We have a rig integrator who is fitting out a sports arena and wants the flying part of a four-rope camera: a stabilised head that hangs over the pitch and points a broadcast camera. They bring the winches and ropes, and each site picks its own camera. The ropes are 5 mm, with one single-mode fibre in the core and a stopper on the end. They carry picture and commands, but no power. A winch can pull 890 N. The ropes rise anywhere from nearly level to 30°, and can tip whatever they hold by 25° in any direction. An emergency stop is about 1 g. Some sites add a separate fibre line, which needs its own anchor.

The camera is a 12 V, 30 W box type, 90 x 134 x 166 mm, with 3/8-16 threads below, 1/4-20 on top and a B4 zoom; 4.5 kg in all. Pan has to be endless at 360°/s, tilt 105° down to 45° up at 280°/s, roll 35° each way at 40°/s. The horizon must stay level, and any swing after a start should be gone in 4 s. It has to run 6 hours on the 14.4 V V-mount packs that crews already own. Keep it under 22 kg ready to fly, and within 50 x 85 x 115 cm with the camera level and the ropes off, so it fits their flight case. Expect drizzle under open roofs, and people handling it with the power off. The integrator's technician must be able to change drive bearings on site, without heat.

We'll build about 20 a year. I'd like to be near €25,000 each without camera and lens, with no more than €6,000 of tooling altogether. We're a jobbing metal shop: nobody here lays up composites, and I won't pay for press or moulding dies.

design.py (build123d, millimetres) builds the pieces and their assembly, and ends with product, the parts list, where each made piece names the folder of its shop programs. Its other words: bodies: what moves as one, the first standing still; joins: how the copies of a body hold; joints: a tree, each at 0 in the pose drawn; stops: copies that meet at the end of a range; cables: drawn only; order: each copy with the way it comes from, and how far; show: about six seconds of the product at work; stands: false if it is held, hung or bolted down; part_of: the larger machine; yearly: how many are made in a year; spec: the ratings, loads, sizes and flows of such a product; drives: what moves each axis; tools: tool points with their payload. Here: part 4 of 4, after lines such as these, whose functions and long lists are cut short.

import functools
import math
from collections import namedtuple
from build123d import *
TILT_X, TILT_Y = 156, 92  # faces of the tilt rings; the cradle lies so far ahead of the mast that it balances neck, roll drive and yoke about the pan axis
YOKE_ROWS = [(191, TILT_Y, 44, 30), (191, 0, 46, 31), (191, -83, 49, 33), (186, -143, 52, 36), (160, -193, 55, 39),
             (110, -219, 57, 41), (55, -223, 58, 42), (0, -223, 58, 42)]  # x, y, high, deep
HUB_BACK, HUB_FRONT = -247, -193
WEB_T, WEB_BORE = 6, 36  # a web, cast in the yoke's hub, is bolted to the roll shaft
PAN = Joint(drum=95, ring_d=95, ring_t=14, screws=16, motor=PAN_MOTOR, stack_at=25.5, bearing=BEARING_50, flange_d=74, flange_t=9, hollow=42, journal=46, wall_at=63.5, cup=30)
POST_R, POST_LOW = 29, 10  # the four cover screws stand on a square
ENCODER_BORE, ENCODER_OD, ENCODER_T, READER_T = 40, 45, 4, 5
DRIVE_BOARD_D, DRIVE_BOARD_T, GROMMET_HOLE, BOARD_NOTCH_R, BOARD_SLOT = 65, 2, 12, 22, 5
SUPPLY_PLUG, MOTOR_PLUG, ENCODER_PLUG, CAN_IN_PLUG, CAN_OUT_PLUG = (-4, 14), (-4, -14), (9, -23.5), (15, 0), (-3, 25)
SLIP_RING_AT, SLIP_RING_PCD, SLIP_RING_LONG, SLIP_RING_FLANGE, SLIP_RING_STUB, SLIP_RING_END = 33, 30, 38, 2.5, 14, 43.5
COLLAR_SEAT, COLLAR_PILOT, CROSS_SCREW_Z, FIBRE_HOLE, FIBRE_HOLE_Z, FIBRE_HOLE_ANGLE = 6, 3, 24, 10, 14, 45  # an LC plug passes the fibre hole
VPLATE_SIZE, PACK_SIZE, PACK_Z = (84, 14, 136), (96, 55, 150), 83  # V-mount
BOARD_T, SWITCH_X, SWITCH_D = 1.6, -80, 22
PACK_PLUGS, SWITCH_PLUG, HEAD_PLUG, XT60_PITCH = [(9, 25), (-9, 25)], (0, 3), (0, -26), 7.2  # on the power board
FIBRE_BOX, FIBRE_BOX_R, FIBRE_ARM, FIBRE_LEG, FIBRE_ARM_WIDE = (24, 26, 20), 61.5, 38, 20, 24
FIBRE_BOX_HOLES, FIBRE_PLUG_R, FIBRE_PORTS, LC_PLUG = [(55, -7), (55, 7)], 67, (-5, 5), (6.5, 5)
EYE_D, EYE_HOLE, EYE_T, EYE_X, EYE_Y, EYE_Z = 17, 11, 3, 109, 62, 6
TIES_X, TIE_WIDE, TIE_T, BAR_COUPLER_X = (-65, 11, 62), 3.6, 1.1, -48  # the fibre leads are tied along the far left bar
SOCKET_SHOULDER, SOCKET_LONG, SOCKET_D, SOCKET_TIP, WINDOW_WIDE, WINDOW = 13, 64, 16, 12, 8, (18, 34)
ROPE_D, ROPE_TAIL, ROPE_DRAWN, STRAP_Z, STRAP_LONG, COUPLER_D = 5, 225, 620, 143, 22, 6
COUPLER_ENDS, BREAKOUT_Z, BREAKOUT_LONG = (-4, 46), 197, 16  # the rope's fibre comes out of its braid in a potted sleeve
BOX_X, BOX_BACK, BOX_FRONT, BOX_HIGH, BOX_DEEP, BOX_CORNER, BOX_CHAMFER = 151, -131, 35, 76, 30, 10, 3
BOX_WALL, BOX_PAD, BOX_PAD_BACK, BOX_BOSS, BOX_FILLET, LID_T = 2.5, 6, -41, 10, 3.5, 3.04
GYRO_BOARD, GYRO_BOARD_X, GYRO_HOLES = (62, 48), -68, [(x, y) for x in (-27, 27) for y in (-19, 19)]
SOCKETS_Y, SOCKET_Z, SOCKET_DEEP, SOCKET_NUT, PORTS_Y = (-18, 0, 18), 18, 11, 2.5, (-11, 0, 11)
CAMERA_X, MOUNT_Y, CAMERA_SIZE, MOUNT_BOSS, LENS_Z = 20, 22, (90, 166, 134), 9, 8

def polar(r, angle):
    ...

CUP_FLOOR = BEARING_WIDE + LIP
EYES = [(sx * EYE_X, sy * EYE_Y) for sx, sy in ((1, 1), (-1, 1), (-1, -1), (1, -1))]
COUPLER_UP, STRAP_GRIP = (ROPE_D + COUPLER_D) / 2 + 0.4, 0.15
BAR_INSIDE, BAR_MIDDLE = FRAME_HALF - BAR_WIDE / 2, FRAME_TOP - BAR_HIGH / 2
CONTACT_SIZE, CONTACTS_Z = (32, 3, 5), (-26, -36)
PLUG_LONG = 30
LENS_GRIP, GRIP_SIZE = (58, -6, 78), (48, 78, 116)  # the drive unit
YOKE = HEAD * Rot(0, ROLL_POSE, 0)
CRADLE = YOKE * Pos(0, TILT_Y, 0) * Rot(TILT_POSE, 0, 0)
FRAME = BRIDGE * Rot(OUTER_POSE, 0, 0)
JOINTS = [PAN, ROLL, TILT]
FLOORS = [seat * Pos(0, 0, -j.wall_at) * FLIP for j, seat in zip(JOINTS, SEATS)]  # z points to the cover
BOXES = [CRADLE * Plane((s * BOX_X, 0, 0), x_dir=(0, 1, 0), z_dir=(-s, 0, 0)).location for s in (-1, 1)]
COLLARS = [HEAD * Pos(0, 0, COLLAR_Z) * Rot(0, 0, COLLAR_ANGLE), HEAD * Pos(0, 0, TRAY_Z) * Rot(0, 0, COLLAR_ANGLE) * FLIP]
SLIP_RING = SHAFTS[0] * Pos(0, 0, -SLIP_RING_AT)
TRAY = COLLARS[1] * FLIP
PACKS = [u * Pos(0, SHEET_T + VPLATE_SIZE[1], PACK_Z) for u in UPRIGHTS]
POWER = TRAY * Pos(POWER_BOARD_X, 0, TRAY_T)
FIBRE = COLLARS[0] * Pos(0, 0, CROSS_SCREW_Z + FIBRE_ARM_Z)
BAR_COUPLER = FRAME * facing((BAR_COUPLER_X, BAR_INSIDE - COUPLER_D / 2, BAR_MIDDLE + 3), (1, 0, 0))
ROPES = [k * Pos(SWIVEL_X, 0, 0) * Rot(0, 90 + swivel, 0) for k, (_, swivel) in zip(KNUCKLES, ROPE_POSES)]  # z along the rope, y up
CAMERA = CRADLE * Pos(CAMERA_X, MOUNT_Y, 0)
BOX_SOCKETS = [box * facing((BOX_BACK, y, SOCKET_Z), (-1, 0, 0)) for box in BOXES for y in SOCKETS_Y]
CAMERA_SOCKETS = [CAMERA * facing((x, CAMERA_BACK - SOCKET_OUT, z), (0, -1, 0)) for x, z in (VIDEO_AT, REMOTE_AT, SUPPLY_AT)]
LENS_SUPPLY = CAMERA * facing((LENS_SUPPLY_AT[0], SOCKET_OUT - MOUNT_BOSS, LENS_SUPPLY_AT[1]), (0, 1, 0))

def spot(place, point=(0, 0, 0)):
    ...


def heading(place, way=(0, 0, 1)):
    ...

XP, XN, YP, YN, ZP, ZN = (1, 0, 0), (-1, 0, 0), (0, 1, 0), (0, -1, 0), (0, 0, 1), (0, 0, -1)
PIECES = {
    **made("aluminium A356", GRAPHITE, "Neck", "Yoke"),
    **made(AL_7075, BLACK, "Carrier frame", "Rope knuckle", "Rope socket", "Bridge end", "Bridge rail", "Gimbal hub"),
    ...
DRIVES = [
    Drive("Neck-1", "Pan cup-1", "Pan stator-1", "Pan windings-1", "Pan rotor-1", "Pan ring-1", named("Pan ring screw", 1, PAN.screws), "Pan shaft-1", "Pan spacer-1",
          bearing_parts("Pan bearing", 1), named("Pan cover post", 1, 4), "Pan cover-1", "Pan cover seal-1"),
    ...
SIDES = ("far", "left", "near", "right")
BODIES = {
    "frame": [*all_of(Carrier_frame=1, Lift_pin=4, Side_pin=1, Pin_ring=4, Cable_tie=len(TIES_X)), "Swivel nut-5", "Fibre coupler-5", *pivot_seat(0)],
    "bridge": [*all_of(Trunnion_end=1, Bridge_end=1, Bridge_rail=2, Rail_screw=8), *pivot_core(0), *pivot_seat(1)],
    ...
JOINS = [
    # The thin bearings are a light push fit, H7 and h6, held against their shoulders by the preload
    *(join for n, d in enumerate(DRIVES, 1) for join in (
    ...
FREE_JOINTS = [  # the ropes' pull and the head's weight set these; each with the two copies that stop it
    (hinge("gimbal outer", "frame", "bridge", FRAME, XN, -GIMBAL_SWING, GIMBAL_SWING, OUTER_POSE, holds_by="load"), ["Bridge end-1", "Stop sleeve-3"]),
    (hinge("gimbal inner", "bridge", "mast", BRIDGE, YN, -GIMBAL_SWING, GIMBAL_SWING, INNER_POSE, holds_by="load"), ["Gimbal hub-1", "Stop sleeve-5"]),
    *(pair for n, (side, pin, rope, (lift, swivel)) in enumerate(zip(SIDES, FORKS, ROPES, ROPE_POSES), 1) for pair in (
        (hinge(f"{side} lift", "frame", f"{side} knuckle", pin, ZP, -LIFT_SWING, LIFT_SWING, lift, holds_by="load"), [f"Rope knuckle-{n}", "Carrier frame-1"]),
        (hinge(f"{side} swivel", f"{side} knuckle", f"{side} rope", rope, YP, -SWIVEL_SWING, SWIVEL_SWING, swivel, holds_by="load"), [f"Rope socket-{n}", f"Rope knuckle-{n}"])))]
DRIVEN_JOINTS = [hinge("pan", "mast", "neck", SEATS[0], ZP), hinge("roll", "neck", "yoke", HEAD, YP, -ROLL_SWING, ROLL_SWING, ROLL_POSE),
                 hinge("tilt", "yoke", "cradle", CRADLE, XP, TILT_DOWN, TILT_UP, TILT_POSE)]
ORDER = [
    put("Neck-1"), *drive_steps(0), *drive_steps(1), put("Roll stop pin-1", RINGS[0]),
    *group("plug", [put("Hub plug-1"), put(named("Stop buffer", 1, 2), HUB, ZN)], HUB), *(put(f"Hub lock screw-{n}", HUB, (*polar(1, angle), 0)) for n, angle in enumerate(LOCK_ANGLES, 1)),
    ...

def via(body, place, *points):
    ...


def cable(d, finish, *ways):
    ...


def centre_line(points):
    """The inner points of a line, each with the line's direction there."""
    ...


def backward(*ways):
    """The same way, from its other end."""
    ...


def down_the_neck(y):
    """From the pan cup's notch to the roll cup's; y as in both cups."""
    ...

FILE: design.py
def round_the_yoke(s, y):
    """From the roll board's grommet into the left (-1) or the right arm."""
    return (via("neck", FLOORS[1], ((0, y, LEAD_Z + 2), ZN), ((0, y, 4), ZN))
            + via("yoke", YOKE, ((-y, HUB_BACK + WEB_T, 0), YP), ((s * 22, YOKE_ROWS[-1][1], y), (s, 0, 0)), *centre_line([(s * x, at, y) for x, at, *_ in YOKE_ROWS[::-1]])))


def over_the_roll_board(y):
    return via("neck", FLOORS[1], ((13, y, LEAD_Z + 15), XN))


def from_the_slip_ring(x, y):
    return via("neck", FLOORS[0], ((x, y, ROTOR_END), ZP), ((x + 12, y, ROTOR_END + 12), XP))


def to_the_converter(y):
    x = YOKE_ROWS[0][0]
    return (via("yoke", YOKE, ((x, TILT_Y - 18, y), YP), ((x - 18, TILT_Y, y), XN))
            + via("cradle", BOXES[1], ((0, -y, 5), ZP), ((-13, -y, SOCKET_Z), XN), ((GYRO_BOARD_X + CONVERTER_HALF, -y, SOCKET_Z), XN)))


def into(k, mouth, straight=12):
    """The last stretch of a lead, straight into a socket of a drive board."""
    return via(DRIVE_BODIES[k], FLOORS[k], ((mouth[0] + straight, mouth[1], LEAD_Z), XN), ((*mouth, LEAD_Z), XN))


def out_of(k, *points):
    """From a drive board's outgoing CAN socket, over its supply lead."""
    x, y = CAN_OUT_PLUG
    return via(DRIVE_BODIES[k], FLOORS[k], ((x, y, LEAD_Z), XP), ((x + 4, y, LEAD_Z), XP), ((x + 13, y - 9, LEAD_Z + 3.5), YN), *points)


def fibre_lead(k):
    """From a rope's coupler in a slack loop to the frame's eye, and along the frame to a tie on its far left bar."""
    (x, y), loop = EYES[k], FIBRE_LOOPS[k]
    s = math.copysign(1, x)
    under_the_boss = [((x - 4 * s, -40, -19), YP), ((x - 10 * s, 35, -19), YP)] if y < 0 else [((x - 14 * s, y + 3, -11), (-s, 0.3, 0))]
    return (via(f"{SIDES[k]} rope", ROPES[k], ((0, COUPLER_UP, STRAP_Z + COUPLER_ENDS[0]), ZN), ((0, loop, 45), ZN))
            + via("frame", FRAME, ((x + 8 * s, y * 1.3, 38), (-0.3 * s, -y / 100, -1)), ((x, y, EYE_Z), ZN), *under_the_boss, ((s * 78, 76, -5 + y / 30), (-s, 1, 0.8)))
            + tied(k, TIES_X[0 if s < 0 else 2]))


def tied(k, x):
    ex, ey = EYES[k]
    return via("frame", FRAME, ((x, BAR_INSIDE - 1, BAR_MIDDLE + math.copysign(1, ey)), (-math.copysign(1, ex), 0, 0)))


def service_loop(k):
    """From the last tie across the gimbal to the fibre box, a third longer than the widest gap in the gimbal's range."""
    ex, ey = EYES[k]
    s, side = math.copysign(1, ex), ey / 15 + ex / 55
    start = [((TIES_X[1] + 22, 80, -6), (0.6, -0.2, -1))] if s < 0 else [((TIES_X[2] - 24, 82, -8), (-0.2, 0, -1))]
    return (via("frame", FRAME, *start)
            + via("mast", FIBRE, ((FIBRE_BOX_R + 6 + side, -74 - 4 * s, -14), (0, 0.2, -1)), ((FIBRE_BOX_R + 4 + side, -50, -36 + 2 * s), YP), ((FIBRE_BOX_R + side, -32, -2), ZP),
                  ((FIBRE_BOX_R + side, -FIBRE_BOX[1] / 2, FIBRE_BOX[2] / 2), YP)))


def patch_lead(s):
    """One of the rotary joint's two pigtails, from its plug in the fibre box through the collar and the mast."""
    z, inward = FIBRE_HOLE_Z + 1.2 * s, (*polar(-1, FIBRE_HOLE_ANGLE), 0)
    return cable(2, "#2a74c9 plastic", via("mast", FIBRE, ((FIBRE_PLUG_R, FIBRE_PORTS[s > 0], -31), ZN), ((63 + 2 * s, 16 + 4 * s, -62), (-0.5, 1, 0))),
                 via("mast", COLLARS[0], ((*polar(56 + 2 * s, 36), -2), (-0.3, 0, 1)), ((*polar(32, FIBRE_HOLE_ANGLE), z), inward), ((*polar(13, FIBRE_HOLE_ANGLE), z), inward),
                     ((*polar(4 - s, FIBRE_HOLE_ANGLE), z - 11), ZN)), via("mast", SLIP_RING, ((*polar(4, FIBRE_HOLE_ANGLE + 20 * s), SLIP_RING_STUB), ZN)))


def pack_lead(k, pole):
    """From a contact of a battery plate to the power board; the second pack's leads come round between the uprights."""
    z, (x, y) = CONTACTS_Z[pole], PACK_PLUGS[k]
    around = [((66, -16, z), YN), ((42, -32 + 4 * pole, z + 8), XN), ((-48, -32 + 4 * pole, z + 8), XN)] if k else []
    return cable(3.4, ("red rubber", "black rubber")[pole], via("mast", PACKS[k], ((VPLATE_SIZE[0] / 2, -CONTACT_SIZE[1] / 2, z), XP), *around),
                 via("mast", POWER, ((x + XT60_PITCH * (0.5 - pole), y, XT60_TOP), ZN)))


def switch_lead(s):
    x, y = SWITCH_PLUG
    return cable(3.4, "red rubber", via("mast", POWER, ((x + s * XT60_PITCH / 2, y, XT60_TOP), ZP)), via("mast", TRAY, ((40, 4 * s, 90), XN), ((-45, 4 * s, 90), XN), ((SWITCH_X, 4 * s, 34), ZN)))


def camera_lead(d, socket, camera_socket, back):
    a, b = (CRADLE.inverse() * place * Pos(0, 0, PLUG_LONG) for place in (socket, camera_socket))
    middle = (a.position + b.position) / 2
    return cable(d, "black rubber", via("cradle", CRADLE, (tuple(a.position), YN), ((middle.X, back, middle.Z), XN), (tuple(b.position), YP)))


FIBRE_LOOPS, DRIVE_BODIES = (35, 50, 35, 28), ("neck", "neck", "yoke")
LEAD_Z, ROTOR_END = POST_LOW + DRIVE_BOARD_T + 2.5, SLIP_RING_AT + SLIP_RING_END - PAN.wall_at

XT60_TOP, MICRO_FIT_TOP, GYRO_TOP = POST_LOW + BOARD_T + 16, POST_LOW + BOARD_T + 10, BOX_BOSS + BOARD_T + 2
CONVERTER_HALF = GYRO_BOARD[0] / 2 - 8
LENS_SOCKET = (LENS_GRIP[0], -LENS_GRIP[1] + LENS_Z - GRIP_SIZE[1] / 2, LENS_GRIP[2])

# Supply rails
#   28.8 V, 25 A: both packs in series, in 2.5 mm2, through the main fuse and the stop switch of the power board. It forks there into four fused pairs of 0.5 mm2,
#       each over its own two 10 A ways of the slip ring to its own plug: pan, roll and tilt boards (7 A each) and, with the fibres in the trunk, the converter (4 A).
#       All three drives at peak torque (6.3 A each, warm, from packs run down to 26 V) and the converter (2.6 A) take 21.5 A; at rated torque it is 6 A.
#   28.8 V, 0.5 A: the tilt board's fused outlet, by the gyro lead, to the gyro board and its service socket.
#   3.3 V, 0.6 A: a step-down converter on each drive board and on the gyro board, for controller, transceiver, encoder and inertial sensor.
#   12 V, 5 A: the converter, through the supply lead to the camera, which feeds the lens's servos by the lens's own 12-pin lead.
# Each motor: its drive board's three-phase bridge (8 A, 0.1 ohm), by the motor lead; 6.7 A sets the peak torque and takes 24.5 V in a warm winding. Each encoder: the same board, by the encoder lead.
# CAN: from the converter to the pan, roll, tilt and gyro boards; each drive board has a socket in and a socket out, and converter and gyro board end the line.
# Light: each rope's core, by breakout, pigtail, coupler and lead to the fibre box; send and receive by a patch lead and a channel of the rotary joint each, and the trunk, to the converter.
# Zoom, focus and iris are commanded from the gyro board's serial port, by the remote lead. Video and camera control: the converter. The stop switch cuts all drives.
CABLES = [
    *(cable(ROPE_D, "dark grey", via(f"{side} rope", rope, ((0, 0, ROPE_TAIL), ZP), ((0, 0, ROPE_DRAWN), ZP))) for side, rope in zip(SIDES, ROPES)),
    *(cable(2, "light grey", via(f"{side} rope", rope, ((0, COUPLER_UP, BREAKOUT_Z), ZN), ((0, COUPLER_UP, STRAP_Z + COUPLER_ENDS[1]), ZN))) for side, rope in zip(SIDES, ROPES)),
    *(cable(2, "dark grey", fibre_lead(k), service_loop(k)) for k in (0, 3)),
    cable(2, "dark grey", fibre_lead(1), via("frame", BAR_COUPLER, ((0, 0, COUPLER_ENDS[0]), ZP))),
    cable(2, "dark grey", via("frame", BAR_COUPLER, ((0, 0, COUPLER_ENDS[1]), ZP)), tied(1, TIES_X[1]), service_loop(1)),
    cable(2, "dark grey", fibre_lead(2), tied(2, TIES_X[1]), service_loop(2)),
    patch_lead(-1), patch_lead(1),
    *(pack_lead(k, pole) for k in (0, 1) for pole in (0, 1)), switch_lead(-1), switch_lead(1),
    cable(6.5, "black rubber", via("mast", POWER, ((*HEAD_PLUG, MICRO_FIT_TOP), ZP)), via("mast", TRAY, ((42, -11, 72), (-1, 0.35, 0)), ((0, 0, 25), ZN), ((-3, -3, -200), ZN)),
          via("mast", SLIP_RING, ((-1.5, -1.5, SLIP_RING_STUB), ZN))),
    cable(3, "red rubber", via("neck", FLOORS[0], ((0, -3.5, ROTOR_END), ZP), ((10, -8, 23), (1, -0.3, 0)), ((24, 2, 19), (0, 1, -0.3))), into(0, SUPPLY_PLUG)),
    cable(3, "red rubber", from_the_slip_ring(0, 3.5), down_the_neck(4), via("neck", FLOORS[1], ((30, 4, LEAD_Z + 1), (-1, 0.2, 0))), into(1, SUPPLY_PLUG)),
    cable(3, "red rubber", from_the_slip_ring(-3, 0), down_the_neck(1), over_the_roll_board(1.5), round_the_yoke(-1, 1.8),
          via("yoke", FLOORS[2], ((48, 3, -12), XN), ((29, 3.5, 3), (-0.2, 0, 1)), ((20, 8, LEAD_Z), (-1, 0.7, 0))), into(2, SUPPLY_PLUG)),
    cable(3.5, "yellow rubber", from_the_slip_ring(2, 0), down_the_neck(-2), over_the_roll_board(-2), round_the_yoke(1, -1.8), to_the_converter(-1.8)),
    cable(1.6, "grey rubber", backward(down_the_neck(-4.5), over_the_roll_board(-4.5), round_the_yoke(1, 0), to_the_converter(1.8)), into(0, CAN_IN_PLUG, 8)),
    cable(1.6, "grey rubber", out_of(0, ((24, 6, LEAD_Z + 2), (1, -0.3, -0.2))), down_the_neck(5), into(1, CAN_IN_PLUG, 8)),
    cable(1.6, "grey rubber", out_of(1, ((5, 6, LEAD_Z + 10), (-0.6, -1, 0))), round_the_yoke(-1, 0), via("yoke", FLOORS[2], ((48, 0, -9), XN), ((28, 0, 7), ZP)), into(2, CAN_IN_PLUG, 6)),
    *(cable(3, "blue rubber", via(body, floor, ((j.motor.gap_d / 2 + 2, -3.5, -CUP_FLOOR - 1), ZP), ((29, -3.5, 3), (-0.2, 0, 1)), ((20, -8.5, LEAD_Z), (-1, -0.7, 0))), into(k, MOTOR_PLUG))
      for k, (body, j, floor) in enumerate(zip(DRIVE_BODIES, JOINTS, FLOORS))),
    *(cable(1.6, "grey rubber", via(body, floor, ((-1.5, -25, READER_T), ZP), ((-1.5, -25, LEAD_Z - 7), ZP), ((5.5, ENCODER_PLUG[1], LEAD_Z), XP), ((*ENCODER_PLUG, LEAD_Z), XP))) for body, floor in zip(DRIVE_BODIES, FLOORS)),
    cable(2, "black rubber", out_of(2, ((4, 7, LEAD_Z + 3), (-0.6, -1, 0)), ((0, 0, 8), ZN)),
          via("cradle", BOXES[0], ((0, 0, 4), ZP), ((-12, 0, GYRO_TOP + 2), XN), ((GYRO_BOARD_X + GYRO_BOARD[0] / 2, 0, GYRO_TOP), XN))),
    *(cable(1.6, "grey rubber", via("cradle", BOXES[0], ((GYRO_BOARD_X - GYRO_BOARD[0] / 2, port, GYRO_TOP), XN), ((BOX_BACK + SOCKET_DEEP, y, SOCKET_Z), XN)))
      for port, y in zip(PORTS_Y, SOCKETS_Y)),
    *(cable(2.5, "grey rubber", via("cradle", BOXES[1], ((GYRO_BOARD_X - CONVERTER_HALF, y, SOCKET_Z), XN), ((BOX_BACK + SOCKET_DEEP, y, SOCKET_Z), XN))) for y in SOCKETS_Y),
    *(camera_lead(d, socket, camera_socket, back) for d, socket, camera_socket, back in zip((4.5, 4.5, 5), BOX_SOCKETS[3:], CAMERA_SOCKETS, (-222, -236, -234))),
    cable(4, "black rubber", via("cradle", BOX_SOCKETS[0], ((0, 0, PLUG_LONG), ZP)), via("cradle", CRADLE, ((-108, -188, -26), XP), ((-60, -130, -38), (0.4, 1, 0)), ((-40, 20, -52), YP)),
          via("cradle", CAMERA, ((20, LENS_SOCKET[2] + 10, -58), XP), ((LENS_SOCKET[0], LENS_SOCKET[2] + 20, LENS_SOCKET[1]), ZP))),
    cable(5, "black rubber", via("cradle", LENS_SUPPLY, ((0, 0, PLUG_LONG), ZP)), via("cradle", CAMERA, ((LENS_SOCKET[0], LENS_SOCKET[2] - 15, LENS_SOCKET[1]), ZP))),
]

ROPE_PULL = 890  # newtons, the most that a winch gives at full speed

product = {
    "name": "Four-rope flying broadcast camera",
    "yearly": 20,
    "pieces": PIECES,
    "bodies": BODIES,
    "joins": JOINS,
    "joints": DRIVEN_JOINTS + [joint for joint, _ in FREE_JOINTS],
    "stops": [{"joint": joint["name"], "at": end, "between": pair} for joint, pair in FREE_JOINTS for end in joint["range"]],
    "drives": [{"joint": name, "by": [d.stator, d.rotor], "rated": rated, "peak": peak, "speed": speed, "brake": False}
               for name, d, (rated, peak), speed in zip(("pan", "roll", "tilt"), DRIVES, ((2.4, 4.8), (1.25, 3), (1.25, 3)), (360, 40, 280))],
    "tools": [{"on": "Camera-1", "at": spot(CRADLE), "payload_kg": 4.5}],
    "cables": CABLES,
    "order": ORDER,
    "show": [{"move": {"pan": 70, "tilt": -40}, "seconds": 1.2},
             {"move": {"pan": 180, "tilt": 35, "roll": 20, "gimbal outer": 14, "gimbal inner": -12, "left lift": 12, "right lift": -12}, "seconds": 1.6},
             {"move": {"pan": 290, "tilt": -80, "roll": -22, "gimbal outer": -6, "gimbal inner": 6, "left lift": -8, "right lift": 8, "near swivel": 15, "far swivel": -15}, "seconds": 1.8},
             {"move": {"pan": 360, "tilt": 0, "roll": 0, "gimbal outer": 0, "gimbal inner": 0, "left lift": 0, "right lift": 0, "near swivel": 0, "far swivel": 0}, "seconds": 1.4}],
    "stands": False,
    "part_of": "four-rope camera rig, whose winches stand in the corners of the hall",
    "spec": {"grams": 19300, "volts": 28.8, "watts": 70, "run_hours": 6,
             "loads": [{"on": f"Rope socket-{n}", "newtons": ROPE_PULL, "way": heading(rope), "at": spot(rope, (0, 0, WINDOW[1]))} for n, rope in enumerate(ROPES, 1)]},
}
